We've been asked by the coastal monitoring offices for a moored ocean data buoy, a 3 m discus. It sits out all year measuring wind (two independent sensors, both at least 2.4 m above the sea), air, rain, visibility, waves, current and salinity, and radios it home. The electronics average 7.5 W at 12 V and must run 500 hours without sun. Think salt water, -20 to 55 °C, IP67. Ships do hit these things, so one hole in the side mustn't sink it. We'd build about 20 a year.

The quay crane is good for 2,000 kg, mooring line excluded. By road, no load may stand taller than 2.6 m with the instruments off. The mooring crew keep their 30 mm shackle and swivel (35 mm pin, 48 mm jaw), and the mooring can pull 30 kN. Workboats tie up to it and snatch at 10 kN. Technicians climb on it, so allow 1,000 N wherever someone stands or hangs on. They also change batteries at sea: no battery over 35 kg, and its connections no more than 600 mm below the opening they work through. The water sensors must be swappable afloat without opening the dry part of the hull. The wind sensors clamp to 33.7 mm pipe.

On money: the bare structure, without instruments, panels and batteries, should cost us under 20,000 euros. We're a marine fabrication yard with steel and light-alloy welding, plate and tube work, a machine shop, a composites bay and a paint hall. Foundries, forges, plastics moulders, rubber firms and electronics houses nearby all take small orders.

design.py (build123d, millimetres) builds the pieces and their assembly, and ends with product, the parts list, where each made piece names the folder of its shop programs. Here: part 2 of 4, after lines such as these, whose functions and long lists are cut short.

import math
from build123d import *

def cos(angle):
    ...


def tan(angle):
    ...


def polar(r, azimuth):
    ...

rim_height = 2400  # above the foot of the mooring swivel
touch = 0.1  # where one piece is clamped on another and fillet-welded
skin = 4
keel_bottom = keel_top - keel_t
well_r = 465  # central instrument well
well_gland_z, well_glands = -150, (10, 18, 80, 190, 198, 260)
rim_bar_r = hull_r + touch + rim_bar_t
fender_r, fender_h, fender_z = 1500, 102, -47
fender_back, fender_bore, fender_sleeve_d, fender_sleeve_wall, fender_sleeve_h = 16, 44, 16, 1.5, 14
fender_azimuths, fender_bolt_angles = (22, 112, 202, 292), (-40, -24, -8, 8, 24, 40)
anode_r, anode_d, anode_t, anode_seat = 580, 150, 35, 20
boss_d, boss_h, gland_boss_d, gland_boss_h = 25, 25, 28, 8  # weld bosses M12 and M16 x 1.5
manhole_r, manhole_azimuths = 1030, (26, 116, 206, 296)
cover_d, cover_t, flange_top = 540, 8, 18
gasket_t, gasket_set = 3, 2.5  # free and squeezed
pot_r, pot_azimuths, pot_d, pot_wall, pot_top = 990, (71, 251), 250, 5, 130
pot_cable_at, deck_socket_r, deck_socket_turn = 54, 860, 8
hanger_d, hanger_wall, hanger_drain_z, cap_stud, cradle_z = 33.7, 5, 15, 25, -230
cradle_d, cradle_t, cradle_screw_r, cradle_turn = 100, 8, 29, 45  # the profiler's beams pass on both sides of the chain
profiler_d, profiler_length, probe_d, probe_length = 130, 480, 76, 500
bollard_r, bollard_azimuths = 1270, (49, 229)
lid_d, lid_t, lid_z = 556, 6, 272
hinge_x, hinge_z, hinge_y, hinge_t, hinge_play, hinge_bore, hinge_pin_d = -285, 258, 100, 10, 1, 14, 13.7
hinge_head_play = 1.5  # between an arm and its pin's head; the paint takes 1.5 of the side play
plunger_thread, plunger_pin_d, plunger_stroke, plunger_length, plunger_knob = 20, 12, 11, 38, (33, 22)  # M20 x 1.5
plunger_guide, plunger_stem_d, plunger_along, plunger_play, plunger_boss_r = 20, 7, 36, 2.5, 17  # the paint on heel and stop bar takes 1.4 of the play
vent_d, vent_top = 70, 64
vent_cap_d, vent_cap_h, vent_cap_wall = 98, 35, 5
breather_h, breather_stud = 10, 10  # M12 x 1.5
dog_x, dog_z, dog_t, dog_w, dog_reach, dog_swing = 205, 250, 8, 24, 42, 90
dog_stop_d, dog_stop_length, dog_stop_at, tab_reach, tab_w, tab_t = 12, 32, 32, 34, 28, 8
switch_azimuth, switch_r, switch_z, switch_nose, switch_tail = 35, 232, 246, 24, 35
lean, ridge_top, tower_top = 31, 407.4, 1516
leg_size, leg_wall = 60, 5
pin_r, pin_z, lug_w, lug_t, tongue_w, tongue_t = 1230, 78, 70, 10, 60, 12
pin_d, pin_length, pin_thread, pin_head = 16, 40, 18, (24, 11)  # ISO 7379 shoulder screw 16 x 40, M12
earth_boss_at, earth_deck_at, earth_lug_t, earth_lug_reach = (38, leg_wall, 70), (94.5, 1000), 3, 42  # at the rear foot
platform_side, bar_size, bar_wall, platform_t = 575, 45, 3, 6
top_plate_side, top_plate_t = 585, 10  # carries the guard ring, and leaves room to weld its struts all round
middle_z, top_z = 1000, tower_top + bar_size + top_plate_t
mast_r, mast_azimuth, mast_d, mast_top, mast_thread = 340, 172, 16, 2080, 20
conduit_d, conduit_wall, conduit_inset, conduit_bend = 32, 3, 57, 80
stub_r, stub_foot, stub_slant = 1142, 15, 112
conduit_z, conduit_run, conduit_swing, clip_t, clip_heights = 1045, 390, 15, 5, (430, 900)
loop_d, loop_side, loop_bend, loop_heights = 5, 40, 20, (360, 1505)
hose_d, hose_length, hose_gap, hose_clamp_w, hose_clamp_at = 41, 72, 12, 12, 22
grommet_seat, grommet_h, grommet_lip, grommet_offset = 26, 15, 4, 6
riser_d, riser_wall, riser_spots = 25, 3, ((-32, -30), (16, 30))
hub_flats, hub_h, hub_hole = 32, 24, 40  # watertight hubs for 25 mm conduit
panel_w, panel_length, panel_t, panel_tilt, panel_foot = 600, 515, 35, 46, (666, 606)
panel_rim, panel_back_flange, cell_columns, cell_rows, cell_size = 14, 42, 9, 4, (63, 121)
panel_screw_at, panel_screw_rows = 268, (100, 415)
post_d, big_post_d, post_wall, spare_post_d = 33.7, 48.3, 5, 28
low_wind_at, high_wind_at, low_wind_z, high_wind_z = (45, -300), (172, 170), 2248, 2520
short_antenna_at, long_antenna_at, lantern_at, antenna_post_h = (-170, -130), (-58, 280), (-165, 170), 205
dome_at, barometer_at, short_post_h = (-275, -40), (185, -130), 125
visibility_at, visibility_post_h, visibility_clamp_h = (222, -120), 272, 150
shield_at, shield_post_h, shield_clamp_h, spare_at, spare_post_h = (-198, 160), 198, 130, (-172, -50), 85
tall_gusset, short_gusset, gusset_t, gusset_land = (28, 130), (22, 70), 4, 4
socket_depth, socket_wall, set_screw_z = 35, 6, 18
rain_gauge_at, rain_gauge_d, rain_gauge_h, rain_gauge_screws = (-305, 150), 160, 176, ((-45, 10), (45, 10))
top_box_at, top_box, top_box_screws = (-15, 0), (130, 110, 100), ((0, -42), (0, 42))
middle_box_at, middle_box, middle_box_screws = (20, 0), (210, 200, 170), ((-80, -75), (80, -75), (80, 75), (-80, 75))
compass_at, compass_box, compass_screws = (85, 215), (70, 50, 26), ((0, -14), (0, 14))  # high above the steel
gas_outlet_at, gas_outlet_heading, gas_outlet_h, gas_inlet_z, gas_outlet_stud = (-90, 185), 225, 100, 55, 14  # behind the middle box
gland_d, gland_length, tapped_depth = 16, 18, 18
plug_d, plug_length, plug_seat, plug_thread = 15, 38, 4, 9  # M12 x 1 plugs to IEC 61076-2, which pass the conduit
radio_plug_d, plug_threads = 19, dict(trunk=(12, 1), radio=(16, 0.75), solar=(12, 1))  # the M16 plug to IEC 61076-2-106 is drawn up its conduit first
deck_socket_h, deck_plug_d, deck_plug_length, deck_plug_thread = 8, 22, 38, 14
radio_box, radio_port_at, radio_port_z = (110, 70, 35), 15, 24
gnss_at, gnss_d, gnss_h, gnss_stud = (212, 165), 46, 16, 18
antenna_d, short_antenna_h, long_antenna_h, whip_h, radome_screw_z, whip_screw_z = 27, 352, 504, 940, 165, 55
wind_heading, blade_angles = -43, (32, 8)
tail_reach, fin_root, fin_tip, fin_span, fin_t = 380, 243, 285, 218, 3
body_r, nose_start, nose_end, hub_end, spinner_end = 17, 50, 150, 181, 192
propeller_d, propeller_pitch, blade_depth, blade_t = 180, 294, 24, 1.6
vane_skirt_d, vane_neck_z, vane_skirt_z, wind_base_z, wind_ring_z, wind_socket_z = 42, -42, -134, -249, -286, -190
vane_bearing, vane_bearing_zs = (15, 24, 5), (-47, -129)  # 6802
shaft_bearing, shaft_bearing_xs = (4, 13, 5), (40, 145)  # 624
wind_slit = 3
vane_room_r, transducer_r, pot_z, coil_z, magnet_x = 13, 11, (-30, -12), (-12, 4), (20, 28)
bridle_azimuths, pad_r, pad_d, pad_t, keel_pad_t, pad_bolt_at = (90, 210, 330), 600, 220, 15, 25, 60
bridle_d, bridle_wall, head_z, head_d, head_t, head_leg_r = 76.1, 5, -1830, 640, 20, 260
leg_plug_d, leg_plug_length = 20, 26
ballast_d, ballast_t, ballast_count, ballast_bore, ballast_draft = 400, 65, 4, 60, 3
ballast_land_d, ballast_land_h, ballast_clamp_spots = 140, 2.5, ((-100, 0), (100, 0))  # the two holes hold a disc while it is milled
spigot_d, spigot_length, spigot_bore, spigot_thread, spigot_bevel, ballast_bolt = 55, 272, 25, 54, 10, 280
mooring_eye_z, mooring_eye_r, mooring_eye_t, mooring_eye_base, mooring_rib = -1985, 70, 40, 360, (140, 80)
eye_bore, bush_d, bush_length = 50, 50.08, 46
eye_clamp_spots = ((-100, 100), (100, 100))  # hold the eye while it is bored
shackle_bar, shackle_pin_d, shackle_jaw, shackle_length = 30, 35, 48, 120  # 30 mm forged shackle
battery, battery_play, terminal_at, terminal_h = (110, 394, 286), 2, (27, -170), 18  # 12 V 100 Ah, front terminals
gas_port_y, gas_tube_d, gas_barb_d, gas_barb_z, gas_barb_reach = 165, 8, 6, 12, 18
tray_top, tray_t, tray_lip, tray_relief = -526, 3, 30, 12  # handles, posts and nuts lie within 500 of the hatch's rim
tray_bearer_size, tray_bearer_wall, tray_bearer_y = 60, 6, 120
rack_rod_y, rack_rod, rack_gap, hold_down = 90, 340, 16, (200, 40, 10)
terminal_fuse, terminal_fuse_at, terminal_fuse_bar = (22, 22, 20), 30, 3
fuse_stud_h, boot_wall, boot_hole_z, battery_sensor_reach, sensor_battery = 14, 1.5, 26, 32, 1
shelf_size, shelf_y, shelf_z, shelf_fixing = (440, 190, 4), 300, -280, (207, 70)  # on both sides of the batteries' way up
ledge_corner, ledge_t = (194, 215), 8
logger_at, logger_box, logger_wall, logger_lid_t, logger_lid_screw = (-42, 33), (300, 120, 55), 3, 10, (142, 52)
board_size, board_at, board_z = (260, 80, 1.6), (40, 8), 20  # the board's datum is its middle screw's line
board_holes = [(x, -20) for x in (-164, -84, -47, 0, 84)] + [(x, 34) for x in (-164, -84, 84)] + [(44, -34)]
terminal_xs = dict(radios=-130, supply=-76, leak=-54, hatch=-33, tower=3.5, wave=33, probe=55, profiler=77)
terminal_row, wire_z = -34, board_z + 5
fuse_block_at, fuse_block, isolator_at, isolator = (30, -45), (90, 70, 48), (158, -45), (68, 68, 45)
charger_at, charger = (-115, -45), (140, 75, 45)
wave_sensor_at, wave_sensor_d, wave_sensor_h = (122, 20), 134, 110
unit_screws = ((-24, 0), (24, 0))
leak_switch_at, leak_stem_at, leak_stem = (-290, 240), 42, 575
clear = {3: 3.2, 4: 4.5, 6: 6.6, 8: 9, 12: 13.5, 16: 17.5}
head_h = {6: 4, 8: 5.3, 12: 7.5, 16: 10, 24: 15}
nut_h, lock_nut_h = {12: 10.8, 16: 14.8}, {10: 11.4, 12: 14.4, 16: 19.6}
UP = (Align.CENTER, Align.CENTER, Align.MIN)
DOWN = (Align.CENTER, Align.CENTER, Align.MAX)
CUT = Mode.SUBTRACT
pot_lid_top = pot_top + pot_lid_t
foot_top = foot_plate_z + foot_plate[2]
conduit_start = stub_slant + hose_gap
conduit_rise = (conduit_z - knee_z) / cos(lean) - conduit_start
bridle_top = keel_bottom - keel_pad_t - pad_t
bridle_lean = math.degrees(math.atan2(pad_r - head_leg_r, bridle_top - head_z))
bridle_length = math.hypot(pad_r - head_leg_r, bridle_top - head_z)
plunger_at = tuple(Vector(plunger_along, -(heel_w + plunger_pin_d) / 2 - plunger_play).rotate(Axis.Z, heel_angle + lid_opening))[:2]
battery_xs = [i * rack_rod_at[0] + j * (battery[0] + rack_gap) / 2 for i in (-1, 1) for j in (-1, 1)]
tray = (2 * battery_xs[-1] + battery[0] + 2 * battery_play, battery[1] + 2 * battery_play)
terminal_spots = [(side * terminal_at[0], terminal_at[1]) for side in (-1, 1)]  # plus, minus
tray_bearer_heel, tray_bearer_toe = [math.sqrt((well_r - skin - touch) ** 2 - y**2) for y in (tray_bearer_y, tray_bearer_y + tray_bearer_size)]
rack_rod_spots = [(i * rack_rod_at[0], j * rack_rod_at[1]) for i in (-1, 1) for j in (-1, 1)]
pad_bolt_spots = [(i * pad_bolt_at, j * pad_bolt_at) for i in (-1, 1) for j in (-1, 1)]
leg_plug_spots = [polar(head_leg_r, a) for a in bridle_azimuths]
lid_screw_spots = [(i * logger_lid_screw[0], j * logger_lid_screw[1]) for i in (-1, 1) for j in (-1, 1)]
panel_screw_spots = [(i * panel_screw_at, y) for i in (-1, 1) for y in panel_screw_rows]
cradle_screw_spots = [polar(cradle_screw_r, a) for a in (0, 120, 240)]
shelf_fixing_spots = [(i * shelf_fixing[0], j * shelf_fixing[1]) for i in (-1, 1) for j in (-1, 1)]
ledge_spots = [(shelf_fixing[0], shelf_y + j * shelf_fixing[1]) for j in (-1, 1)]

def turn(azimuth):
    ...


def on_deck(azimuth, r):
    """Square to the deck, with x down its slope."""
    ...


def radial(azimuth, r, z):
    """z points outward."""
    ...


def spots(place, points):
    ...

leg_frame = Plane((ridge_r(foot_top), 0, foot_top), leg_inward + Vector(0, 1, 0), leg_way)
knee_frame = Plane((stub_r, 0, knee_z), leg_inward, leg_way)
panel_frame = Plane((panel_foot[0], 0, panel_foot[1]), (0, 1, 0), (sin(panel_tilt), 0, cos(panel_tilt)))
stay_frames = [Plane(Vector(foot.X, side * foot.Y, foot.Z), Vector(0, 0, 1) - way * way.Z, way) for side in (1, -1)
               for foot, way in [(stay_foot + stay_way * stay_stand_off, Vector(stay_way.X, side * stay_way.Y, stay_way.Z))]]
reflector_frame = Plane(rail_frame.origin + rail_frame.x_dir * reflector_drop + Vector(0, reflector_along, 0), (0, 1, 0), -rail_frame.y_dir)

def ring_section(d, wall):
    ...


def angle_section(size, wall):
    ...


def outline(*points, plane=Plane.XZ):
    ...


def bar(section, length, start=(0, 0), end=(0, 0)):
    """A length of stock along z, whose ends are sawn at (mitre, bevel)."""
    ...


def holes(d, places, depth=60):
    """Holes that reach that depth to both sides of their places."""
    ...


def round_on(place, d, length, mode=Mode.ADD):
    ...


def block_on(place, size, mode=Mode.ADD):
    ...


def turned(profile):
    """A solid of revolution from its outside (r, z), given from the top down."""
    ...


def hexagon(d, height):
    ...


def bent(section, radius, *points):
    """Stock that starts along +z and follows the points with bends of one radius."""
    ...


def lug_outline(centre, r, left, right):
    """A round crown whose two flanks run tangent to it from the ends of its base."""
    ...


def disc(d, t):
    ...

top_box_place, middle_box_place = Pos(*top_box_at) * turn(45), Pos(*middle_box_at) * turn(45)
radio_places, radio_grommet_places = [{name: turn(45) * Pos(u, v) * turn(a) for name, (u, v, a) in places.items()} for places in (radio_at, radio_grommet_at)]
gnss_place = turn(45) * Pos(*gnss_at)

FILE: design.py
def make_cable_loop():
    """Bridges the inside of the rear leg, square on both flanges, and guides a lead that is run down it later."""
    with BuildPart() as loop:
        with BuildSketch() as rod:
            Circle(loop_d / 2)
        bent(rod.sketch, loop_bend, (0, 0, 0), (0, 0, loop_side), (0, -loop_side, loop_side))
    return loop.part


def pipe(d, wall, length):
    with BuildPart() as tube:
        extrude(ring_section(d, wall), amount=length)
    return tube.part


def make_cable_riser():
    return pipe(riser_d, riser_wall, top_z - middle_z - middle_box[2] - 0.5)


def make_low_wind_post():
    return pipe(post_d, post_wall, low_wind_z + wind_socket_z - top_z)


def make_high_wind_post():
    return pipe(post_d, post_wall, high_wind_z + wind_socket_z - top_z)


def make_antenna_post():
    return pipe(post_d, post_wall, antenna_post_h)


def make_short_post():
    return pipe(post_d, post_wall, short_post_h)


def make_visibility_post():
    return pipe(big_post_d, post_wall, visibility_post_h - platform_t)


def make_shield_post():
    return pipe(big_post_d, post_wall, shield_post_h - platform_t)


def make_post_cap():
    return disc(big_post_d, platform_t)


def make_spare_post():
    return pipe(spare_post_d, riser_wall, spare_post_h - platform_t)


def gusset(reach, height):
    with BuildPart() as rib:
        extrude(outline((0, 0), (reach, 0), (reach, gusset_land), (gusset_land, height), (0, height), plane=Plane.XY), amount=gusset_t)
    return rib.part


def make_tall_gusset():
    return gusset(*tall_gusset)


def make_short_gusset():
    return gusset(*short_gusset)


# Bridle
# Its bolts clamp bare metal: the pads' faying faces, the ballast's lands and the washers' seats are masked from every coat, which also bonds them to the anodes.
# The bolts go in with thread-locking compound, M16 at 50 kN and M24 at 110 kN; then the joints' rims and the heads are sealed over with epoxy.
def make_keel_pad():
    with BuildPart() as pad:
        Cylinder(pad_d / 2, keel_pad_t, align=UP)
        holes(16, pad_bolt_spots)
    return pad.part


def make_bridle_pad():
    with BuildPart() as pad:
        Cylinder(pad_d / 2, pad_t, align=UP)
        holes(clear[16], pad_bolt_spots)
    return pad.part


def make_bridle_leg():
    with BuildPart() as leg:
        bar(ring_section(bridle_d, bridle_wall), bridle_length, (bridle_lean, 0), (bridle_lean, 0))
    return leg.part


def make_bridle_head():
    with BuildPart() as head:
        Cylinder(head_d / 2, head_t, align=UP)
        holes(spigot_d + 2 * touch, [(0, 0)])
        holes(leg_plug_d + 4 * touch, leg_plug_spots)  # each leg breathes through its hole while it is welded, and is tested there with air
    return head.part


def make_leg_plug():
    """Is welded in all round, and seals a leg for good, so that its bore stays dry."""
    return disc(leg_plug_d, leg_plug_length)


def make_mooring_eye():
    with BuildPart() as eye:
        drop = head_z - head_t - mooring_eye_z
        extrude(lug_outline((0, 0), mooring_eye_r, (mooring_eye_base / 2, drop), (-mooring_eye_base / 2, drop)), amount=mooring_eye_t)
        holes(eye_bore, [(0, 0)])
        holes(clear[6], eye_clamp_spots)
    return eye.part


def make_mooring_rib():
    with BuildPart() as rib:
        reach, depth = mooring_rib
        extrude(outline((0, 0), (0, -depth), (15, -depth), (reach, -15), (reach, 0), plane=Plane.XY), amount=pad_t)
    return rib.part


bush_profile = [(bush_d / 2 - 1, bush_length), (bush_d / 2, bush_length - 2), (bush_d / 2, 0)]
bush_bore = shackle_pin_d + 0.5


def make_eye_bush():
    """A steel wear bush, pressed through the eye, that fills the shackle's jaws and takes the tilt of a pull along the pin."""
    with BuildPart() as bush:
        turned(bush_profile)
        holes(bush_bore, [(0, 0)])
        chamfer(bush.edges().filter_by(GeomType.CIRCLE).group_by(Axis.Z)[-1].sort_by(SortBy.RADIUS)[0], 0.5)
    return bush.part


def make_ballast_spigot():
    """Stands in the bridle's head; its bevel is welded full from below, and ground flush for the mooring eye. The thread lies at its foot, so that the bolt stretches and stays tight."""
    with BuildPart() as spigot:
        Cylinder(spigot_d / 2, spigot_length, align=UP)
        chamfer(spigot.edges().filter_by(GeomType.CIRCLE).sort_by(Axis.Z)[0], spigot_bevel)
        holes(24, [(0, 0)], spigot_thread)  # M24
        holes(spigot_bore, [(0, 0, spigot_length)], spigot_length - spigot_thread)
    return spigot.part


def ballast_casting(stock):
    """The discs bear on each other by a milled land on each side, which is cast with that stock."""
    bore, land, face = ballast_bore / 2, ballast_land_d / 2, ballast_t - ballast_land_h

    def draft(z):
        return abs(z - ballast_land_h) * tan(ballast_draft)

    with BuildPart() as ballast:
        with BuildSketch(Plane.XZ) as section:
            Polygon((bore, ballast_land_h), (bore + draft(-stock), -stock), (land - stock, -stock), (land + ballast_land_h, ballast_land_h), (ballast_d / 2, ballast_land_h),
                    (ballast_d / 2 - draft(face), face), (land + ballast_land_h, face), (land - stock, ballast_t + stock), (bore + draft(ballast_t + stock), ballast_t + stock), align=None)
            fillet(section.vertices().sort_by(Axis.X)[-2], 6)
        revolve(axis=Axis.Z)
    return ballast.part


def make_ballast_disc():
    with BuildPart() as ballast:
        add(ballast_casting(0))
        holes(clear[8], ballast_clamp_spots, ballast_t)
    return ballast.part


def make_ballast_washer():
    return pipe(2 * ballast_bore, ballast_bore - 13, pad_t)


# Batteries and rack
def make_battery_tray():
    """A pan with four folded lips and open corners. The rods' bosses are welded under it, so that the outer batteries slide to its ends; the inner two are lowered plumb."""
    with BuildPart() as pan:
        for plane, width, length in ((Plane.YZ, tray[1], tray[0]), (Plane.XZ, tray[0], tray[1])):
            with BuildSketch(plane) as section:
                for inset, mode in ((0, Mode.ADD), (tray_t, CUT)):
                    with Locations((0, tray_lip + inset)):
                        RectangleRounded(width + 2 * (tray_t - inset), 2 * tray_lip, 2 * tray_t - inset, mode=mode)
                Rectangle(2 * width, tray_lip, align=(Align.CENTER, Align.MIN), mode=Mode.INTERSECT)
            extrude(amount=length / 2 - tray_relief, both=True)
        holes(clear[12], rack_rod_spots)
    return pan.part


def make_tray_bearer():
    """Spans the central well, and is mitred to its wall."""
    mitre = math.degrees(math.atan2(tray_bearer_heel - tray_bearer_toe, tray_bearer_size))
    with BuildPart() as bearer:
        bar(angle_section(tray_bearer_size, tray_bearer_wall), 2 * tray_bearer_heel, (mitre, 0), (-mitre, 0))
    return bearer.part


def make_hold_down_bar():
    """Rocks on its rod, so that it presses the batteries on both sides of it."""
    with BuildPart() as strap:
        with BuildSketch():
            RectangleRounded(*hold_down[:2], 5)
        extrude(amount=hold_down[2])
        holes(clear[12], [(0, 0)])
    return strap.part


def make_shelf_ledge():
    """Welded to the wall of the central well, and drawn about its axis."""
    with BuildPart() as ledge:
        with BuildSketch():
            with Locations(ledge_corner):
                RectangleRounded(well_r, well_r, 5, align=(Align.MIN, Align.MIN))
            Circle(well_r - skin - touch, mode=Mode.INTERSECT)
        extrude(amount=ledge_t)
        holes(6, ledge_spots)
    return ledge.part


logger_screws, wave_sensor_place = ((-80, 0), (80, 0)), Pos(*wave_sensor_at) * turn(-90)
power_shelf_screws = [p for at in (charger_at, fuse_block_at, isolator_at) for p in spots(Pos(*at), unit_screws)]
logger_shelf_screws, wave_sensor_screws = spots(Pos(*logger_at), logger_screws), spots(wave_sensor_place, unit_screws)


def shelf(screws):
    with BuildPart() as plate:
        with BuildSketch():
            RectangleRounded(*shelf_size[:2], 10)
        extrude(amount=shelf_size[2])
        holes(clear[6], shelf_fixing_spots + screws)
    return plate.part


def make_power_shelf():
    return shelf(power_shelf_screws)


def make_logger_shelf():
    return shelf(logger_shelf_screws + wave_sensor_screws)


def make_logger_board():
    with BuildPart() as board:
        with BuildSketch():
            with Locations((-board_at[0], 0)):
                RectangleRounded(*board_size[:2], 2)
        extrude(amount=board_size[2])
        holes(clear[3], board_holes)
    return board.part


# Wind monitor, bought whole
def along_x(x):
    return Pos(x, 0, 0) * Rot(0, 90, 0)


def make_vane_body():
    with BuildPart() as body:
        with BuildSketch():
            with BuildLine():
                Polyline((-fin_root, 6), (-tail_reach, 4), (-tail_reach, 0), (nose_start, 0), (nose_start, body_r), (-60, body_r))
                TangentArc((-60, body_r), (-fin_root, 6), tangent=(-1, 0))
            make_face()
        revolve(axis=Axis.X)
        tip = fin_span / 2
        extrude(outline((-tail_reach, -tip), (-fin_tip, -tip), (2 - fin_root, 0), (-fin_tip, tip), (-tail_reach, tip)), amount=fin_t / 2, both=True)
        with Locations((0, 0, vane_neck_z)):
            Cone(vane_skirt_d / 2 - 1, body_r - 1, -vane_neck_z, align=UP)
        round_on((0, 0, vane_neck_z), 2 * vane_room_r, 8 - vane_neck_z, CUT)
        round_on(along_x(0), 2 * vane_room_r - 2, nose_start, CUT)
        round_on((0, 0, 0), 4, 14, CUT)  # takes the potentiometer's shaft
    return body.part


def make_vane_skirt():
    bore, outside, width = vane_bearing
    with BuildPart() as skirt:
        round_on((0, 0, vane_skirt_z), vane_skirt_d, vane_neck_z - vane_skirt_z)
        round_on((0, 0, vane_skirt_z), outside - 2, 100, CUT)
        round_on((0, 0, vane_skirt_z), outside, vane_bearing_zs[1] + width - vane_skirt_z, CUT)
        round_on((0, 0, vane_bearing_zs[0]), outside, width, CUT)
    return skirt.part


def make_nose_cone():
    bore, outside, width = shaft_bearing
    with BuildPart() as nose:
        spigot = vane_room_r - 1
        revolve(outline((shaft_bearing_xs[0], 0), (nose_end, 0), (nose_end, 9), (nose_end - 35, body_r), (nose_start, body_r), (nose_start, spigot), (shaft_bearing_xs[0], spigot), plane=Plane.XY), Axis.X)
        round_on(along_x(0), outside - 2, nose_end, CUT)
        for x in shaft_bearing_xs:
            round_on(along_x(x), outside, width, CUT)
    return nose.part


def make_propeller():
    """Four helical blades about x."""
    middle = (nose_end + 3 + hub_end) / 2
    with BuildPart() as blade:
        for r in (5, 20, 40, 65, propeller_d / 2 - 2):
            twist = -math.degrees(math.atan2(2 * math.pi * r, propeller_pitch))
            with BuildSketch(Plane((middle, 0, r))):
                Rectangle(blade_depth * (0.7 + 0.6 * r / propeller_d) / cos(twist), blade_t, rotation=twist)
        loft()
    with BuildPart() as propeller:
        revolve(outline((nose_end + 3, 0), (spinner_end, 0), (spinner_end, 3), (hub_end, 9), (nose_end + 3, 9), plane=Plane.XY), Axis.X)
        for k in range(4):
            add(blade.part.rotate(Axis.X, 90 * k))
        round_on(along_x(nose_end), shaft_bearing[0], hub_end - nose_end, CUT)
    return propeller.part


def make_propeller_shaft():
    with BuildPart() as shaft:
        round_on(along_x(magnet_x[0]), shaft_bearing[0], hub_end - magnet_x[0])
    return shaft.part


def make_propeller_magnet():
    return pipe(18, (18 - shaft_bearing[0]) / 2, magnet_x[1] - magnet_x[0])


def bearing_ring(size, outer):
    bore, outside, width = size
    wall = (outside - bore) / 3
    return pipe(outside, wall - 0.05, width) if outer else pipe(bore + wall, wall / 2, width)


def make_speed_coil():
    return pipe(2 * transducer_r, transducer_r - 3, coil_z[1] - coil_z[0])


def make_vane_potentiometer():
    with BuildPart() as potentiometer:
        Cylinder(transducer_r, pot_z[1] - pot_z[0], align=UP)
        round_on((0, 0, 4), 4.06, 20, CUT)
    return potentiometer.part


def make_potentiometer_shaft():
    return disc(4, 14 - pot_z[0] - 4.5)


wind_box, wind_box_x, wind_box_z = (44, 56, 85), 40, -230


def make_wind_base():
    """The fixed post with its terminal box and orientation ring; the socket takes 1 inch pipe."""
    with BuildPart() as base:
        round_on((0, 0, wind_ring_z), vane_skirt_d, vane_skirt_z - 3 - wind_ring_z)
        extrude(Pos(0, 0, wind_base_z - 3) * ring_section(vane_skirt_d + 2, 3), amount=3, mode=CUT)
        round_on((0, 0, vane_skirt_z - 3), vane_bearing[0], pot_z[0] - vane_skirt_z + 3)
        with BuildSketch(Plane.XY.offset(wind_box_z)):
            with Locations((wind_box_x, 0)):
                RectangleRounded(*wind_box[:2], 5)
        extrude(amount=wind_box[2])
        cover = radial(0, wind_box_x + wind_box[0] / 2, wind_box_z + wind_box[2] / 2)
        block_on(cover, (wind_box[2] - 8, wind_box[1] - 12, 2))  # the terminals' sliding cover
        round_on((wind_box_x, 0, wind_box_z - gland_length), gland_d, gland_length)
        round_on((0, 0, wind_ring_z), post_d, wind_socket_z - wind_ring_z, CUT)
        block_on((-post_d / 2, 0, wind_ring_z), (post_d, wind_slit, wind_socket_z - wind_ring_z - 8), CUT)  # the slit that the bands draw shut
        round_on((0, 0, wind_socket_z), 6, pot_z[0] - wind_socket_z, CUT)  # way for the leads
    return base.part


def make_band_clamp(d, width):
    with BuildPart() as clamp:
        extrude(ring_section(d + 1.6, 0.8), amount=width)
        round_on(Pos(-d / 2 - 4.4, 11, width / 2) * Rot(90, 0, 0), 8, 22)
    return clamp.part


# Solar panel, bought whole: x across, y up the slope
panel_box, panel_lead_at = (80, 60, 22), (0, panel_length - 75, 18)


def make_panel_frame():
    with BuildPart() as frame:
        middle = (0, panel_length / 2)
        block_on(middle, (panel_w, panel_length, panel_t))
        block_on((*middle, panel_t - 3), (panel_w - 2 * panel_rim, panel_length - 2 * panel_rim, 3), CUT)
        block_on(middle, (panel_w - 2 * panel_back_flange, panel_length - 2 * panel_rim, panel_t - 6), CUT)
        block_on((*panel_lead_at[:2], panel_lead_at[2] - 10), panel_box)  # terminal box
        holes(6, panel_screw_spots, 14)  # M6 rivet nuts
        with Locations(*[Pos(0, y) * radial(a, panel_w / 2, panel_t / 2) for y in panel_screw_rows for a in (0, 180)]):
            Cylinder(3.5, 2, align=UP)  # the frame's screws
    return frame.part


def make_panel_cells():
    """Nine by four cells with cropped corners, under their glass."""
    (wide, high), crop = cell_size, 9
    with BuildPart() as cells:
        with BuildSketch():
            Rectangle(cell_columns * wide, cell_rows * high)
            with GridLocations(wide, high, cell_columns + 1, cell_rows + 1):
                RegularPolygon(crop, 4, mode=CUT)
        extrude(amount=2)
        with Locations((0, 0, 2)):
            with GridLocations(wide, 0, cell_columns - 1, 1):
                Box(2, cell_rows * high, 1, mode=CUT)
            with GridLocations(0, high, 1, cell_rows - 1):
                Box(cell_columns * wide, 2, 1, mode=CUT)
    return cells.part


# Instruments and fittings that are bought
def socket(post, depth, closed=True, screw_azimuth=0):
    """A collar for a post, with an M6 screw that bears on it."""
    round_on((0, 0), post + 2 * socket_wall, depth + socket_wall * closed)
    round_on((0, 0), post + 0.2, depth, CUT)
    round_on(radial(screw_azimuth, 0, set_screw_z), 6, post, CUT)


def glands(places):
    for place in places:
        round_on(place * Pos(0, 0, -3), gland_d, gland_length + 3)


socket_top = socket_depth + socket_wall
antenna_gland = radial(90, 10, socket_top + 14)


def rod_antenna(height, screw_z=None):
    with BuildPart() as antenna:
        socket(post_d, socket_depth)
        round_on((0, 0, socket_top), antenna_d, height - socket_top)
        fillet(antenna.edges().filter_by(GeomType.CIRCLE).sort_by(Axis.Z)[-1], 4)
        glands([antenna_gland])
        if screw_z:
            round_on(radial(30, 0, screw_z), 10, antenna_d / 2 + 3)  # holds the radome on its ferrule
    return antenna.part


def make_short_antenna():
    return rod_antenna(short_antenna_h)


def make_long_antenna():
    return rod_antenna(long_antenna_h, radome_screw_z)


whip_gland = Pos(0, -17, 26) * Rot(180, 0, 0)


def make_whip_antenna():
    """An M10 stud, the feed, the loading coil and the whip."""
    with BuildPart() as whip:
        turned([(3.5, whip_h), (5, 225), (8, 225), (8, 205), (5, 205), (5, 160), (12, 154), (12, 24), (8, 18), (8, 0), (5, 0), (5, -16)])
        round_on(whip_gland * Pos(0, 0, -24), gland_d, gland_length + 24)
        round_on(radial(0, 0, whip_screw_z), 12, 24)  # the coil's clamp screw
    return whip.part


lantern_gland = radial(90, 30, socket_top + 40)


def make_lantern():
    with BuildPart() as lantern:
        socket(post_d, socket_depth)
        turned([(10, 211), (22, 200), (26, 184), (26, 112), (34, 108), (34, socket_top + 20), (23, socket_top)])
        glands([lantern_gland])
    return lantern.part


dome_gland = Pos(0, 33, socket_top) * Rot(180, 0, 0)


def make_satellite_dome():
    with BuildPart() as dome:
        socket(post_d, socket_depth)
        round_on((0, 0, socket_top), 88, 54)
        fillet(dome.edges().filter_by(GeomType.CIRCLE).sort_by(Axis.Z)[-1], 18)
        glands([dome_gland])
    return dome.part


rain_gauge_gland = radial(-90, rain_gauge_d / 2 - 1, 30)


def make_rain_gauge():
    with BuildPart() as gauge:
        Cylinder(rain_gauge_d / 2, rain_gauge_h, align=UP)
        with Locations((0, 0, rain_gauge_h)):
            Cone(4, rain_gauge_d / 2 - 2, 70, align=DOWN, mode=CUT)  # funnel
        glands([rain_gauge_gland])
        holes(6, rain_gauge_screws, tapped_depth)
    return gauge.part


visibility_gland = Pos(100, 40, 2) * Rot(180, 0, 0)


def make_visibility_sensor():
    """A forward-scatter meter: a collar and arm, the receiver's housing, and the transmitter's hood on a curved tube."""
    with BuildPart() as sensor:
        round_on((0, 0), big_post_d + 2 * socket_wall, 40)
        round_on(Pos(0, 0, 20) * turn(22) * Rot(0, 90, 0), 38, 125)
        round_on((100, 40, 2), 30, 90)
        block_on((100, 70, 70), (30, 70, 30))
        with BuildSketch(Plane.XZ.offset(-140)):
            with Locations((195, 124)):
                RectangleRounded(240, 72, 8)
        extrude(amount=70)
        round_on(Pos(270, 70, 112) * Rot(90, 0, 0), 44, 22)  # the receiver's lens
        with Locations(Pos(195, 70, 124) * Rot(90, 0, 0)), GridLocations(220, 52, 2, 2):
            Cylinder(4, 3, align=UP)  # the housing's screws
        with BuildLine() as path:
            Spline((0, -10, 20), (-90, -150, 46), (-122, -280, 78), (-70, -372, 126), (0, -400, 152))
        sweep(Plane(path.line @ 0, z_dir=path.line % 0) * ring_section(30, 3), path.wire())
        extrude(outline((-28, 140), (10, 140), (58, 88), (130, 86), (20, 176), (-4, 174), plane=Plane.XZ.offset(400)), amount=34, both=True)
        holes(big_post_d + 0.2, [(0, 0)])
        round_on(radial(120, 0, set_screw_z), 6, big_post_d, CUT)
        glands([visibility_gland])
    return sensor.part


shield_offset, shield_d, shield_plates, shield_pitch, shield_z = 58, 88, 12, 13, 76
shield_gland = Pos(-shield_offset, 0, 8) * Rot(180, 0, 0)


def make_radiation_shield():
    """A stack of louvres round the temperature and humidity probe, on a collar."""
    with BuildPart() as shield:
        block_on((-shield_offset / 2 - 10, 0, 10), (shield_offset - 20, 20, 20))
        socket(big_post_d, 40, closed=False)
        round_on((-shield_offset, 0, 8), 26, shield_z - 8)
        round_on((-shield_offset, 0, shield_z), 56, shield_plates * shield_pitch - 4)
        with Locations(*[(-shield_offset, 0, shield_z + k * shield_pitch) for k in range(shield_plates)]):
            Cone(shield_d / 2, shield_d / 2 - 6, shield_pitch - 3, align=UP)
        with Locations((-shield_offset, 0, shield_z)), PolarLocations(32, 3, 60):
            Cylinder(4, 14, align=DOWN)  # the ends of the stack's tie rods
        glands([shield_gland])
    return shield.part


barometer_offset, barometer_box = 32, (80, 76, 62)
barometer_gland = radial(180, 7, socket_top + 20)


def make_barometer():
    with BuildPart() as barometer:
        socket(post_d, socket_depth, screw_azimuth=-90)
        with BuildSketch(Plane.XY.offset(socket_top - 2)):
            with Locations((barometer_offset, 0)):
                RectangleRounded(*barometer_box[:2], 6, rotation=45)
        extrude(amount=barometer_box[2])
        top = socket_top - 2 + barometer_box[2]
        round_on((barometer_offset - 12, 0, top), 20, 44)  # static pressure port
        round_on((barometer_offset - 12, 0, top + 16), 46, 5)
        with Locations(Pos(barometer_offset, 0) * radial(-45, barometer_box[1] / 2, top - barometer_box[2] / 2)), GridLocations(44, 56, 2, 2):
            Cylinder(3.5, 2.5, align=UP)  # the cover's screws
        glands([barometer_gland * Pos(0, 0, 12)])
    return barometer.part


def wall_port(size, azimuth, along, z):
    """On the wall of a box that faces that way."""
    return turn(azimuth) * Pos(size[azimuth // 90 % 2] / 2, along, z) * Rot(0, 90, 0)


def case(size, screws, ports, lid=0):
    """A sealed box with its glands, tapped from below; a seam parts its lid."""
    with BuildSketch(mode=Mode.PRIVATE) as plan:
        RectangleRounded(*size[:2], 8)
    extrude(plan.sketch, amount=size[2])
    if lid:
        with BuildSketch(Plane.XY.offset(size[2] - lid), mode=Mode.PRIVATE) as seam:
            Rectangle(*size[:2])
            RectangleRounded(size[0] - 3, size[1] - 3, 7, mode=CUT)
        extrude(seam.sketch, amount=1.5, mode=CUT)
        with Locations((0, 0, size[2])), GridLocations(size[0] - 20, size[1] - 20, 2, 2):
            Cylinder(4, 2.5, align=UP)
    glands(ports)
    holes(6, screws, tapped_depth)


top_ports = dict(high_wind=wall_port(top_box, 0, -22, 30), uhf=wall_port(top_box, 0, 22, 30), lantern=wall_port(top_box, 90, -35, 30), rain=wall_port(top_box, 90, 0, 30),
                 ais=wall_port(top_box, 90, 35, 30), dome=wall_port(top_box, 180, -32, 25), mobile=wall_port(top_box, 180, 10, 48), low_wind=wall_port(top_box, 270, -30, 30), visibility=wall_port(top_box, 270, 30, 30),
                 compass=wall_port(top_box, 0, 0, 62))
middle_ports = dict(shield=wall_port(middle_box, 90, 10, 95), barometer=wall_port(middle_box, 270, -30, 85))
middle_sockets = dict(trunk=wall_port(middle_box, 0, -30, 50), radio=wall_port(middle_box, 0, -60, 50), solar=wall_port(middle_box, 90, 60, 50))
panel_ports = {45: wall_port(middle_box, 0, 50, 30), 135: wall_port(middle_box, 90, -55, 30), 225: wall_port(middle_box, 180, 10, 82), 315: wall_port(middle_box, 270, -75, 30)}
under_risers = [middle_box_place.inverse() * Pos(*p, middle_box[2]) for p in riser_spots]
over_risers = [top_box_place.inverse() * Pos(*p) * Rot(180, 0, 0) for p in riser_spots]
box_door, box_door_at, compass_port = (96, 176, 4), wall_port(middle_box, 0, 0, 116), wall_port(compass_box, 180, 0, 13)


def screw_heads(place, across, along, height=2.5):
    """Four, in a rectangle about that place."""
    with Locations(place), GridLocations(across, along, 2, 2):
        Cylinder(4, height, align=UP)


def hubs(places):
    """Each nut seals on the outside of a riser, so that the risers and both boxes are one closed room."""
    for place in places:
        with BuildSketch(mode=Mode.PRIVATE) as nut:
            RegularPolygon(hub_flats / 2, 6, major_radius=False)
            Circle(riser_d / 2 + 0.1, mode=CUT)
        extrude(place * nut.sketch, amount=hub_h)


def make_top_junction_box():
    with BuildPart() as box:
        case(top_box, top_box_screws, top_ports.values(), 18)
        hubs(over_risers)
        round_on(top_ports["mobile"], 32, 12)
        screw_heads(top_ports["mobile"], 56, 50)
    return box.part


def make_middle_junction_box():
    """Opens at the side, since the risers stand on its roof; the hull's three cables plug into it."""
    with BuildPart() as box:
        case(middle_box, middle_box_screws, [*middle_ports.values(), *panel_ports.values()])
        hubs(under_risers)
        for name, (d, _) in plug_threads.items():
            round_on(middle_sockets[name], d + 6, plug_seat)
            round_on(middle_sockets[name], d, plug_seat + plug_thread)
        block_on(box_door_at, box_door)
        screw_heads(box_door_at, box_door[0] - 20, box_door[1] - 20, box_door[2] + 2.5)
        screw_heads(panel_ports[225], 126, 80)
    return box.part


def make_plug(d, length, thread_d, thread_length):
    """A moulded plug with its locking sleeve; the key and the contacts are left out"""
    with BuildPart() as plug:
        turned([(5.5, length), (d / 2 - 1, length - 12), (d / 2 - 1, thread_length + 5), (d / 2, thread_length + 4), (d / 2, 0)])
        holes(thread_d, [(0, 0)], thread_length + 3)
    return plug.part


radio_ports = dict(left=wall_port(radio_box, 0, -radio_port_at, radio_port_z), right=wall_port(radio_box, 0, radio_port_at, radio_port_z))
gnss_port = wall_port(radio_box, 180, -radio_port_at, radio_port_z)


def make_radio(*more_ports):
    """A sealed radio with one socket for its antenna, and one for supply and data."""
    with BuildPart() as radio:
        case(radio_box, unit_screws, [*radio_ports.values(), *more_ports], 2.5)
    return radio.part


def make_gnss_antenna():
    with BuildPart() as antenna:
        Cylinder(gnss_d / 2, gnss_h, align=UP)
        fillet(antenna.edges().filter_by(GeomType.CIRCLE).sort_by(Axis.Z)[-1], 10)
        Cylinder(6, gnss_stud, align=DOWN)  # M12 x 1
    return antenna.part


gas_inlet = radial(0, 12, gas_inlet_z)


def make_gas_outlet():
    """Lets the batteries' gas into the open, 1.5 m above the sea, through a water-repellent flame arrester under a rain cap."""
    with BuildPart() as outlet:
        rim, roof = gas_outlet_h - 26, gas_outlet_h - 4
        turned([(18, gas_outlet_h), (22, roof), (22, rim), (19, rim), (19, roof), (13, roof), (13, 0), (6, 0), (6, -gas_outlet_stud)])  # M12 x 1 at the foot
        glands([gas_inlet])
    return outlet.part


def make_compass():
    with BuildPart() as compass:
        case(compass_box, compass_screws, [compass_port])
    return compass.part


charger_ports = dict(solar=wall_port(charger, 180, 0, 22), battery=wall_port(charger, 90, -28, 20), load=wall_port(charger, 90, -52, 20), sensor=wall_port(charger, 90, 30, 20))
fuse_ports = dict(plus=wall_port(fuse_block, 0, 0, 20), minus=wall_port(fuse_block, 90, -25, 20), charger=wall_port(fuse_block, 90, 4, 20), load=wall_port(fuse_block, 90, 28, 20),
                  logger=wall_port(fuse_block, 270, -20, 20))
isolator_ports = dict(battery=wall_port(isolator, 90, 0, 20), load=wall_port(isolator, 180, 0, 20))
wave_port = radial(270, wave_sensor_d / 2 - 1, 95)


def make_charge_controller():
    with BuildPart() as controller:
        case(charger, unit_screws, charger_ports.values())
        with Locations((0, 0, charger[2])), GridLocations(14, 0, 9, 1):
            Box(3, charger[1] - 16, 10, align=UP)  # cooling fins
    return controller.part


def make_fuse_block():
    with BuildPart() as block:
        case(fuse_block, unit_screws, fuse_ports.values(), 12)
    return block.part


def make_battery_isolator():
    with BuildPart() as switch:
        case(isolator, unit_screws, isolator_ports.values())
        round_on((0, 0, isolator[2]), 52, 8)
        block_on((0, 0, isolator[2] + 8), (50, 14, 18))
    return switch.part


def make_wave_sensor():
    """Its offset from the hull's axis is entered in it as a lever arm."""
    with BuildPart() as sensor:
        Cylinder(wave_sensor_d / 2, wave_sensor_h, align=UP)
        chamfer(sensor.edges().filter_by(GeomType.CIRCLE).sort_by(Axis.Z)[-1], 6)
        glands([wave_port])
        holes(6, unit_screws, tapped_depth)
    return sensor.part


logger_ports = {name: wall_port(logger_box, 270, board_at[0] + x, wire_z) for name, x in terminal_xs.items()}
board_spots = spots(Pos(*board_at, board_z), board_holes)

def make_logger_case():
    with BuildPart() as box:
        with BuildSketch():
            RectangleRounded(*logger_box[:2], 8)
        extrude(amount=logger_box[2])
        block_on((0, 0, logger_wall), (logger_box[0] - 2 * logger_wall, logger_box[1] - 2 * logger_wall, logger_box[2]), CUT)
        for spot in lid_screw_spots:
            block_on(spot, (11, 11, logger_box[2]))
        for spot in board_spots:
            round_on((spot.X, spot.Y), 7, board_z)
        for spot in logger_screws:
            round_on(spot, 13, 16)
        glands(logger_ports.values())
        holes(10, logger_ports.values(), gland_length + 1)
        holes(3, board_spots, 8)
        holes(4, [(*p, logger_box[2]) for p in lid_screw_spots], 14)
        holes(6, logger_screws, 14)
    return box.part


def make_logger_lid():
    with BuildPart() as lid:
        with BuildSketch():
            RectangleRounded(*logger_box[:2], 8)
        extrude(amount=logger_lid_t)
        block_on((0, 0), (logger_box[0] - 30, logger_box[1] - 2 * logger_wall, logger_lid_t - logger_wall), CUT)
        holes(clear[4], lid_screw_spots)
    return lid.part


def make_battery():
    """The valves of its six cells blow into one channel in the lid, which ends in a flame arrester and the gas port."""
    with BuildPart() as cell:
        Box(*battery, align=UP)
        fillet(cell.edges().filter_by(Axis.Z), 6)
        chamfer(cell.faces().sort_by(Axis.Z)[0].edges(), 3)
        for spot in terminal_spots:
            round_on((*spot, battery[2]), 18, terminal_h)
            holes(8, [(*spot, battery[2] + terminal_h)], 14)  # M8 insert
        holes(gas_barb_d, [(0, gas_port_y, battery[2])], 12)
        block_on((0, 0, battery[2]), (20, 130, 34))  # the handle
        block_on((0, 0, battery[2]), (20, 106, 24), CUT)
    return cell.part


def make_gas_fitting(*azimuths):
    """Plugs into a battery's gas port, with a barb for the tube toward each azimuth."""
    with BuildPart() as fitting:
        turned([(5, gas_barb_z + 5), (5, 0), (gas_barb_d / 2, 0), (gas_barb_d / 2, -10)])
        for azimuth in azimuths:
            round_on(radial(azimuth, 0, gas_barb_z), gas_barb_d, gas_barb_reach)
            round_on(radial(azimuth, 0, gas_barb_z), gas_barb_d - 2, gas_barb_reach, CUT)
        round_on((0, 0, -10), gas_barb_d - 2.5, gas_barb_z + 10, CUT)
    return fitting.part


def make_battery_sensor():
    """A ring lug with a thermistor, under the bolt of a minus post."""
    with BuildPart() as sensor:
        block_on((2, 0), (20, 16, terminal_fuse_bar))
        round_on(radial(0, 10, 5), 8, battery_sensor_reach - 10)
        holes(clear[8], [(0, 0)])
    return sensor.part


def make_terminal_fuse():
    """A bar that is bolted to the plus post, and carries the fuse with a stud for the cables."""
    with BuildPart() as fuse:
        block_on((0, terminal_fuse_at / 2), (terminal_fuse[0], terminal_fuse_at + terminal_fuse[1], terminal_fuse_bar))
        block_on((0, terminal_fuse_at), terminal_fuse)
        round_on((0, terminal_fuse_at), 8, terminal_fuse[2] + fuse_stud_h)
        holes(clear[8], [(0, 0)])
    return fuse.part


def make_terminal_boot():
    """Covers a plus post with its fuse, and grips the fuse's bar; it has a hole on each side for the cables."""
    room = terminal_fuse[0] - 0.4, terminal_fuse_at + terminal_fuse[1] - 0.4, terminal_h + terminal_fuse[2] + fuse_stud_h
    foot = (0, terminal_fuse_at / 2, 1 - terminal_h)
    with BuildPart() as boot:
        block_on(foot, (room[0] + 2 * boot_wall, room[1] + 2 * boot_wall, room[2] + boot_wall))
        fillet(boot.edges().filter_by(Axis.Z), boot_wall)
        block_on(foot, room, CUT)
        holes(10, [Pos(0, terminal_fuse_at) * radial(0, 0, boot_hole_z)])
    return boot.part


def make_leak_switch():
    """A float switch whose stem hangs from a bracket; the float lifts in 70 mm of water, far below the batteries."""
    with BuildPart() as switch:
        block_on((20, 0), (70, 30, 5))
        round_on((leak_stem_at, 0, -leak_stem), 12, leak_stem + 10)
        round_on((leak_stem_at, 0, 4 - leak_stem), 26, 28)
        holes(clear[12], [(0, 0)])
    return switch.part


def make_hatch_switch():
    with BuildPart() as switch:
        turned([(6, switch_nose), (6, 8 - switch_tail), (4, 8 - switch_tail), (4, -switch_tail)])  # M12 x 1
    return switch.part


sensor_plug = Pos(*polar(cradle_screw_r, 60))


def make_current_profiler():
    """Hangs from its end cap; four transducers look down, 20 degrees off the axis."""
    with BuildPart() as profiler:
        turned([(profiler_d / 2, 0), (profiler_d / 2, 30 - profiler_length), (20, -profiler_length)])
        for azimuth in range(0, 360, 90):
            round_on(turn(azimuth) * Pos(34, 0, 28 - profiler_length) * Rot(0, 160, 0), 44, 24)
        glands([sensor_plug])
        holes(6, cradle_screw_spots, tapped_depth)
    return profiler.part


def make_salinity_probe():
    """Hangs from its end cap; a slotted guard shields the conductivity cell."""
    with BuildPart() as probe:
        Cylinder(probe_d / 2, probe_length, align=DOWN)
        round_on((0, 0, -probe_length), probe_d - 8, 110, CUT)
        round_on((0, 0, 30 - probe_length), 16, 80)
        with Locations((0, 0, 15 - probe_length)), PolarLocations(probe_d / 2, 6):
            Box(20, 14, 80, align=UP, mode=CUT)
        glands([sensor_plug])
        holes(6, cradle_screw_spots, tapped_depth)
    return probe.part


def make_fender():
    """A quarter of hollow D fender, centred on +x."""
    with BuildPart() as fender:
        with BuildSketch(Plane.XZ.rotated((0, 0, -44.9))):
            with Locations((fender_r - fender_h / 2, 0)):
                Circle(fender_h / 2)
                Rectangle(fender_h, fender_h, align=(Align.MAX, Align.CENTER))
            with Locations((rim_bar_r, 0)):
                Rectangle(2 * fender_h, 2 * fender_h, align=(Align.MAX, Align.CENTER), mode=CUT)
            with Locations((rim_bar_r + fender_back + 1, 0)):
                RectangleRounded(fender_bore - 6, fender_bore, 8, align=(Align.MIN, Align.CENTER), mode=CUT)
        revolve(axis=Axis.Z, revolution_arc=89.8)
        for azimuth in fender_bolt_angles:
            holes(fender_sleeve_d - 0.5, [radial(azimuth, rim_bar_r, 0)], 30)  # drilled on fitting; the rubber grips its sleeve
            round_on(radial(azimuth, rim_bar_r + fender_back, 0), 27, 80, CUT)
    return fender.part


def grommet(*cables):
    """Plugs a conduit's mouth or a hole, and is slit to go round cables that have their plugs on; each cable is (offset, diameter)."""
    with BuildPart() as plug:
        bore_r = grommet_seat / 2 + 1.2  # squeezed in the bore
        turned([(conduit_d / 2, grommet_lip), (conduit_d / 2, 0), (bore_r, 0), (bore_r, -grommet_h)])
        for offset, d in cables:
            holes(d, [(0, offset)])
    return plug.part


def make_trunk_grommet():
    return grommet((-grommet_offset, 9), (grommet_offset, 9))


def make_solar_grommet():
    return grommet((-grommet_offset, 9), (grommet_offset, gas_tube_d))


def make_radio_grommet():
    return grommet((-grommet_offset, 6), (grommet_offset, 6))


def make_sensor_grommet():
    return grommet((0, 7))


def make_conduit_hose():
    """Joins a tower conduit to its stub: it gives with the tower, and parts the aluminium from the steel."""
    return pipe(hose_d, (hose_d - conduit_d) / 2 + 0.3, hose_length)


def make_deck_socket():
    with BuildPart() as connector:
        hexagon(16, deck_socket_h)
        round_on((0, 0, -gland_boss_h), 16, gland_boss_h + deck_socket_h + deck_plug_thread)  # M16 x 1.5 at both ends
    return connector.part


def make_earth_lug():
    with BuildPart() as lug:
        block_on((4, 0), (32, 24, earth_lug_t))
        round_on(radial(0, 15, 6), 11, earth_lug_reach - 15)
        holes(13, [(0, 0)])
    return lug.part


def make_breather():
    """A screw plug on an O-ring, with a PTFE membrane under its hood."""
    with BuildPart() as plug:
        hexagon(10, breather_h / 2)
        turned([(6.5, breather_h), (7.5, breather_h - 1), (7.5, 0), (6, 0), (6, -breather_stud)])
        round_on((0, 0, -breather_stud), 7, breather_stud + breather_h / 2, CUT)
    return plug.part


def make_plunger_body():
    with BuildPart() as body:
        hexagon(16, 8)
        round_on((0, 0, -hinge_t), plunger_thread, plunger_length)
        round_on((0, 0, -hinge_t), plunger_pin_d + 0.1, plunger_guide + plunger_stroke, CUT)
        holes(plunger_stem_d + 0.1, [(0, 0)])
    return body.part


def make_plunger_pin():
    """Its spring holds it out; the knob draws it back, and rests there after a quarter turn, which leaves both hands for the lid."""
    (d, height), seat, shoulder, tip = plunger_knob, plunger_length - hinge_t, plunger_guide - hinge_t, -hinge_t - plunger_stroke
    with BuildPart() as pin:
        turned([(d / 2 - 4, seat + height), (d / 2, seat + height - 4), (d / 2, seat + height - 8), (plunger_thread / 2, seat + 8), (plunger_thread / 2, seat),
                (plunger_stem_d / 2, seat), (plunger_stem_d / 2, shoulder), (plunger_pin_d / 2, shoulder), (plunger_pin_d / 2, tip + 1), (plunger_pin_d / 2 - 1, tip)])
    return pin.part


def make_anode():
    with BuildPart() as anode:
        turned([(anode_d / 2 - 12, anode_t), (anode_d / 2, 8), (anode_d / 2, 0)])
        round_on((0, 0, anode_seat), 36, anode_t, CUT)
        holes(clear[12], [(0, 0)])
    return anode.part


# The swivel shackle, drawn about its pin, which lies along y
shackle_half = (shackle_jaw + shackle_bar) / 2
shackle_crown = -shackle_pin_d / 2 - shackle_length
bow_centre = shackle_crown - shackle_bar / 2 + shackle_half
swivel_ring_r, shackle_nut_h, forged_r = 45, 28, shackle_bar / 2 - 0.5
swivel_top = shackle_crown - shackle_bar / 2 + 2 * forged_r + 0.1 - swivel_ring_r
swivel_foot = -rim_height - mooring_eye_z + shackle_bar / 2 + swivel_ring_r
swivel_face = swivel_foot + swivel_ring_r + 20
eye_corner = (mooring_eye_base / 2, head_z - head_t - mooring_eye_z)
eye_flank = math.degrees(math.atan2(eye_corner[0], -eye_corner[1]) - math.acos(mooring_eye_r / math.hypot(*eye_corner)))
shackle_swing = round(eye_flank + math.degrees(math.acos((mooring_eye_r + swivel_ring_r + forged_r) / -swivel_top)), 1)  # until the swivel meets the eye


def make_shackle_bow():
    with BuildPart() as bow:
        with BuildLine(Plane.YZ) as path:
            Line((-shackle_half, -25), (-shackle_half, bow_centre))
            ThreePointArc((-shackle_half, bow_centre), (0, bow_centre - shackle_half), (shackle_half, bow_centre))
            Line((shackle_half, bow_centre), (shackle_half, -25))
        with BuildSketch(Plane((0, -shackle_half, -25))):
            Circle(forged_r)
        sweep(path=path.wire())
        for side in (-90, 90):
            round_on(radial(side, shackle_jaw / 2, 0), 2 * shackle_pin_d + 4, shackle_bar)
        holes(shackle_pin_d, [radial(90, 0, 0)])
        round_on(radial(-90, 0, 0), shackle_pin_d + 0.4, 60, CUT)
    return bow.part


def make_shackle_bolt():
    """Screwed into the bow's far eye, and locked by a nut."""
    reach = shackle_jaw / 2 + shackle_bar
    with BuildPart() as bolt:
        round_on(radial(90, -reach, 0), shackle_pin_d, 2 * reach + shackle_nut_h + 8)
        with BuildSketch(Plane.XZ.offset(reach)):
            RegularPolygon(25, 6, major_radius=False)
        extrude(amount=22)
    return bolt.part


def make_shackle_nut():
    with BuildPart() as nut:
        with BuildSketch():
            RegularPolygon(25, 6, major_radius=False)
            Circle(shackle_pin_d / 2, mode=CUT)
        extrude(amount=shackle_nut_h)
    return nut.part


def make_swivel_body():
    with BuildPart() as body:
        with Locations(Pos(0, 0, swivel_top) * Rot(90, 0, 0)):
            Torus(swivel_ring_r, forged_r)
        round_on((0, 0, swivel_face), 72, swivel_top - swivel_ring_r + 8 - swivel_face)
        round_on((0, 0, swivel_face), 32.2, 30, CUT)
        round_on((0, 0, swivel_face + 24), 52, 22, CUT)
    return body.part


def make_swivel_eye():
    with BuildPart() as eye:
        with Locations(Pos(0, 0, swivel_foot) * Rot(0, 90, 0)):
            Torus(swivel_ring_r, shackle_bar / 2)
        round_on((0, 0, swivel_foot + swivel_ring_r), 32, 46)
        round_on((0, 0, swivel_face + 24), 50, 20)  # the thrust head
    return eye.part


# Standard parts
def make_hex_bolt(d, length):
    with BuildPart() as bolt:
        hexagon(d, head_h[d])
        Cylinder(d / 2, length, align=DOWN)
    return bolt.part


def make_cap_screw(d, length, head=None):
    head_d, height = head or ({4: 7, 6: 10, 12: 18}[d], d)
    with BuildPart() as screw:
        Cylinder(head_d / 2, height, align=UP)
        Cylinder(d / 2, length, align=DOWN)
    return screw.part


def make_shoulder_screw():
    with BuildPart() as screw:
        r = pin_d / 2 - 0.02
        turned([(pin_head[0] / 2, pin_head[1]), (pin_head[0] / 2, 0), (r, 0), (r, -pin_length), (6, -pin_length), (6, -pin_length - pin_thread)])
    return screw.part


def make_nut(d, height=None):
    with BuildPart() as nut:
        hexagon(d, height or nut_h[d])
        holes(d, [(0, 0)])
    return nut.part


def make_washer(size):
    bore, outside, thickness = size
    return pipe(outside, (outside - bore) / 2, thickness)


def make_threaded_rod(d, length):
    with BuildPart() as rod:
        Cylinder(d / 2, length, align=DOWN)
    return rod.part


def make_gland():
    with BuildPart() as gland:
        turned([(7.6, 25), (10.6, 19), (10.6, 0), (8, 0), (8, -8)])
        holes(9.8, [(0, 0)])
    return gland.part


def make_o_ring():
    with BuildPart() as ring:
        Torus(7, 1)
    return ring.part


# Where the copies stand
RIM = Pos(0, 0, rim_height)
FLIP = Rot(180, 0, 0)
corners, faces = (0, 90, 180, 270), (45, 135, 225, 315)
legs = [RIM * turn(a) for a in corners]
sides = [RIM * turn(a) for a in faces]
manholes = [RIM * on_deck(a, manhole_r) for a in manhole_azimuths]
cover_z = flange_top + gasket_set
pots = [RIM * turn(a) * Pos(pot_r, 0, 0) for a in pot_azimuths]
cradles = [pot * Pos(0, 0, cradle_z) * turn(cradle_turn) for pot in pots]
lid_grommets = [pot * Pos(0, pot_cable_at, pot_lid_top) for pot in pots]
gland_proud = gland_boss_h - skin
wall_glands = [RIM * radial(a, well_r + gland_proud, well_gland_z) for a in well_glands]
deck_sockets = [RIM * on_deck(a + deck_socket_turn, deck_socket_r) * Pos(0, 0, gland_proud) for a in pot_azimuths]
bollards = [RIM * on_deck(a, bollard_r) for a in bollard_azimuths]
pins = [leg * Pos(pin_r, 0, pin_z) for leg in legs]
lug_y = pin_length / 2 - lug_t
earth_bosses = [legs[1] * Location(leg_frame) * Pos(*earth_boss_at) * Rot(-90, 0, 0), RIM * on_deck(*earth_deck_at)]
earth_lugs = [boss * Pos(0, 0, boss_h) for boss in earth_bosses]
cable_loops = [legs[1] * Location(leg_frame) * Pos(0, leg_wall + loop_side) * radial(0, leg_wall, (z - foot_top) / cos(lean)) for z in loop_heights]
knees = [leg * Location(knee_frame) for leg in legs[::2]]
conduits = [knee * Pos(0, 0, conduit_start) * turn(side * conduit_swing) for knee, side in zip(knees, (-1, 1))]
mouths = [conduit * Pos(0, 0, conduit_rise) * Rot(0, 90 - lean, 0) * Pos(0, 0, conduit_run) for conduit in conduits]
stub_mouths = [knee * Pos(0, 0, stub_slant) for knee in knees]
hoses = [mouth * Pos(0, 0, hose_gap / 2) for mouth in stub_mouths]
hinge = RIM * Pos(hinge_x, 0, hinge_z)
hinge_arms = [hinge * Pos(0, i * hinge_y - hinge_t - hinge_play, 0) for i in (-1, 1)]
hinge_pins = [arm * radial(90, -hinge_t / 2 - hinge_head_play, 0) for arm in hinge_arms]
plunger = hinge * Pos(plunger_at[0], 0, plunger_at[1]) * radial(90, hinge_y + hinge_t / 2, 0)
lid_top = RIM * Pos(0, 0, lid_z + lid_t)
knob = lid_top * Pos(0, 0, vent_top + vent_cap_wall)
dog_axis = RIM * Pos(dog_x, 0, dog_z)
dog_stops = [(-(dog_w + dog_stop_d) / 2, dog_stop_at), (-dog_stop_at, (dog_w + dog_stop_d) / 2)]
bridle_bolts = [RIM * turn(a) * Pos(pad_r + x, y, bridle_top) * FLIP for a in bridle_azimuths for x, y in pad_bolt_spots]
bridle_legs = [RIM * turn(a) for a in bridle_azimuths]
anodes = [RIM * Pos(*polar(anode_r, a + side), keel_bottom) * FLIP for a in bridle_azimuths for side in (-40, 40)]
mooring = RIM * Pos(0, 0, mooring_eye_z)
ballast_top = head_z + ballast_count * ballast_t
top, middle = RIM * Pos(0, 0, top_z), RIM * Pos(0, 0, middle_z)
panels = [side * Location(panel_frame) for side in sides]
reflectors = [side * Location(reflector_frame) for side in sides[1::2]]
mast = RIM * turn(mast_azimuth)
stays = [mast * Location(frame) for frame in stay_frames]
wind_bases = [RIM * Pos(*low_wind_at, low_wind_z), RIM * Pos(*high_wind_at, high_wind_z)]
vanes = [base * turn(wind_heading) for base in wind_bases]
tall_posts = {"Low wind post-1": (low_wind_at, post_d), "High wind post-1": (high_wind_at, post_d), "Antenna post-1": (short_antenna_at, post_d),
              "Antenna post-2": (long_antenna_at, post_d), "Antenna post-3": (lantern_at, post_d), "Visibility post-1": (visibility_at, big_post_d)}
short_posts = [top * Pos(*dome_at), middle * Pos(*barometer_at)]
on_post = antenna_post_h - socket_depth
short_antenna = top * Pos(*short_antenna_at, on_post) * turn(-45)
long_antenna = top * Pos(*long_antenna_at, on_post) * turn(-135)
lantern = top * Pos(*lantern_at, on_post) * turn(135)
dome, barometer = [post * Pos(0, 0, short_post_h - socket_depth) * turn(a) for post, a in zip(short_posts, (-135, 0))]
visibility = top * Pos(*visibility_at, visibility_clamp_h)
shield = middle * Pos(*shield_at, shield_clamp_h)
whip = mast * Pos(mast_r, 0, mast_top)
set_screws = [*[p * radial(0, post_d / 2 + 12, set_screw_z) for p in (short_antenna, long_antenna, lantern, dome, barometer * turn(-90))],
              *[p * radial(0, big_post_d / 2 + 12, set_screw_z) for p in (visibility * turn(120), shield)]]
radios = {name: top * place * Pos(0, 0, -top_plate_t) * FLIP for name, place in radio_places.items()}
radio_grommets = {name: top * place for name, place in radio_grommet_places.items()}
gnss = top * gnss_place
tower_plugs = {name: middle * middle_box_place * place * Pos(0, 0, plug_seat) for name, place in middle_sockets.items()}
ledges = [RIM * Pos(0, 0, shelf_z - ledge_t / 2) * turn(a) * Rot(over, 0, 0) * Pos(0, 0, -ledge_t / 2) for a in (0, 180) for over in (0, 180)]
shelves = [RIM * Pos(0, side * shelf_y, shelf_z) for side in (-1, 1)]
on_power_shelf, on_logger_shelf = [place * Pos(0, 0, shelf_size[2]) for place in shelves]
ledge_screws = [place * Pos(*p) for place in (on_power_shelf, on_logger_shelf) for p in shelf_fixing_spots]
on_charger, on_fuses, on_isolator = [on_power_shelf * Pos(*at) for at in (charger_at, fuse_block_at, isolator_at)]
logger, wave_sensor = on_logger_shelf * Pos(*logger_at), shelves[1] * wave_sensor_place * FLIP
shelf_screws = [s * Pos(p) * FLIP for s, screws in zip(shelves, (power_shelf_screws, logger_shelf_screws)) for p in screws] + [on_logger_shelf * Pos(p) for p in wave_sensor_screws]
batteries = [RIM * Pos(x, 0, tray_top) for x in battery_xs]
plus_posts, minus_posts = [[b * Pos(*spot, battery[2] + terminal_h) for b in batteries] for spot in terminal_spots]
battery_sensor = minus_posts[sensor_battery] * turn(-90)
minus_bolts = [p * Pos(0, 0, terminal_fuse_bar * (k == sensor_battery)) for k, p in enumerate(minus_posts)]
terminal_bolts = [p * Pos(0, 0, terminal_fuse_bar) for p in plus_posts] + [p for k, p in enumerate(minus_bolts) if k != sensor_battery]
gas_ports = [b * Pos(0, gas_port_y, battery[2]) for b in batteries]
gas_outlet = middle * Pos(*gas_outlet_at) * turn(gas_outlet_heading)
rack_bosses = [RIM * Pos(*p, tray_top - tray_t) * FLIP for p in rack_rod_spots]
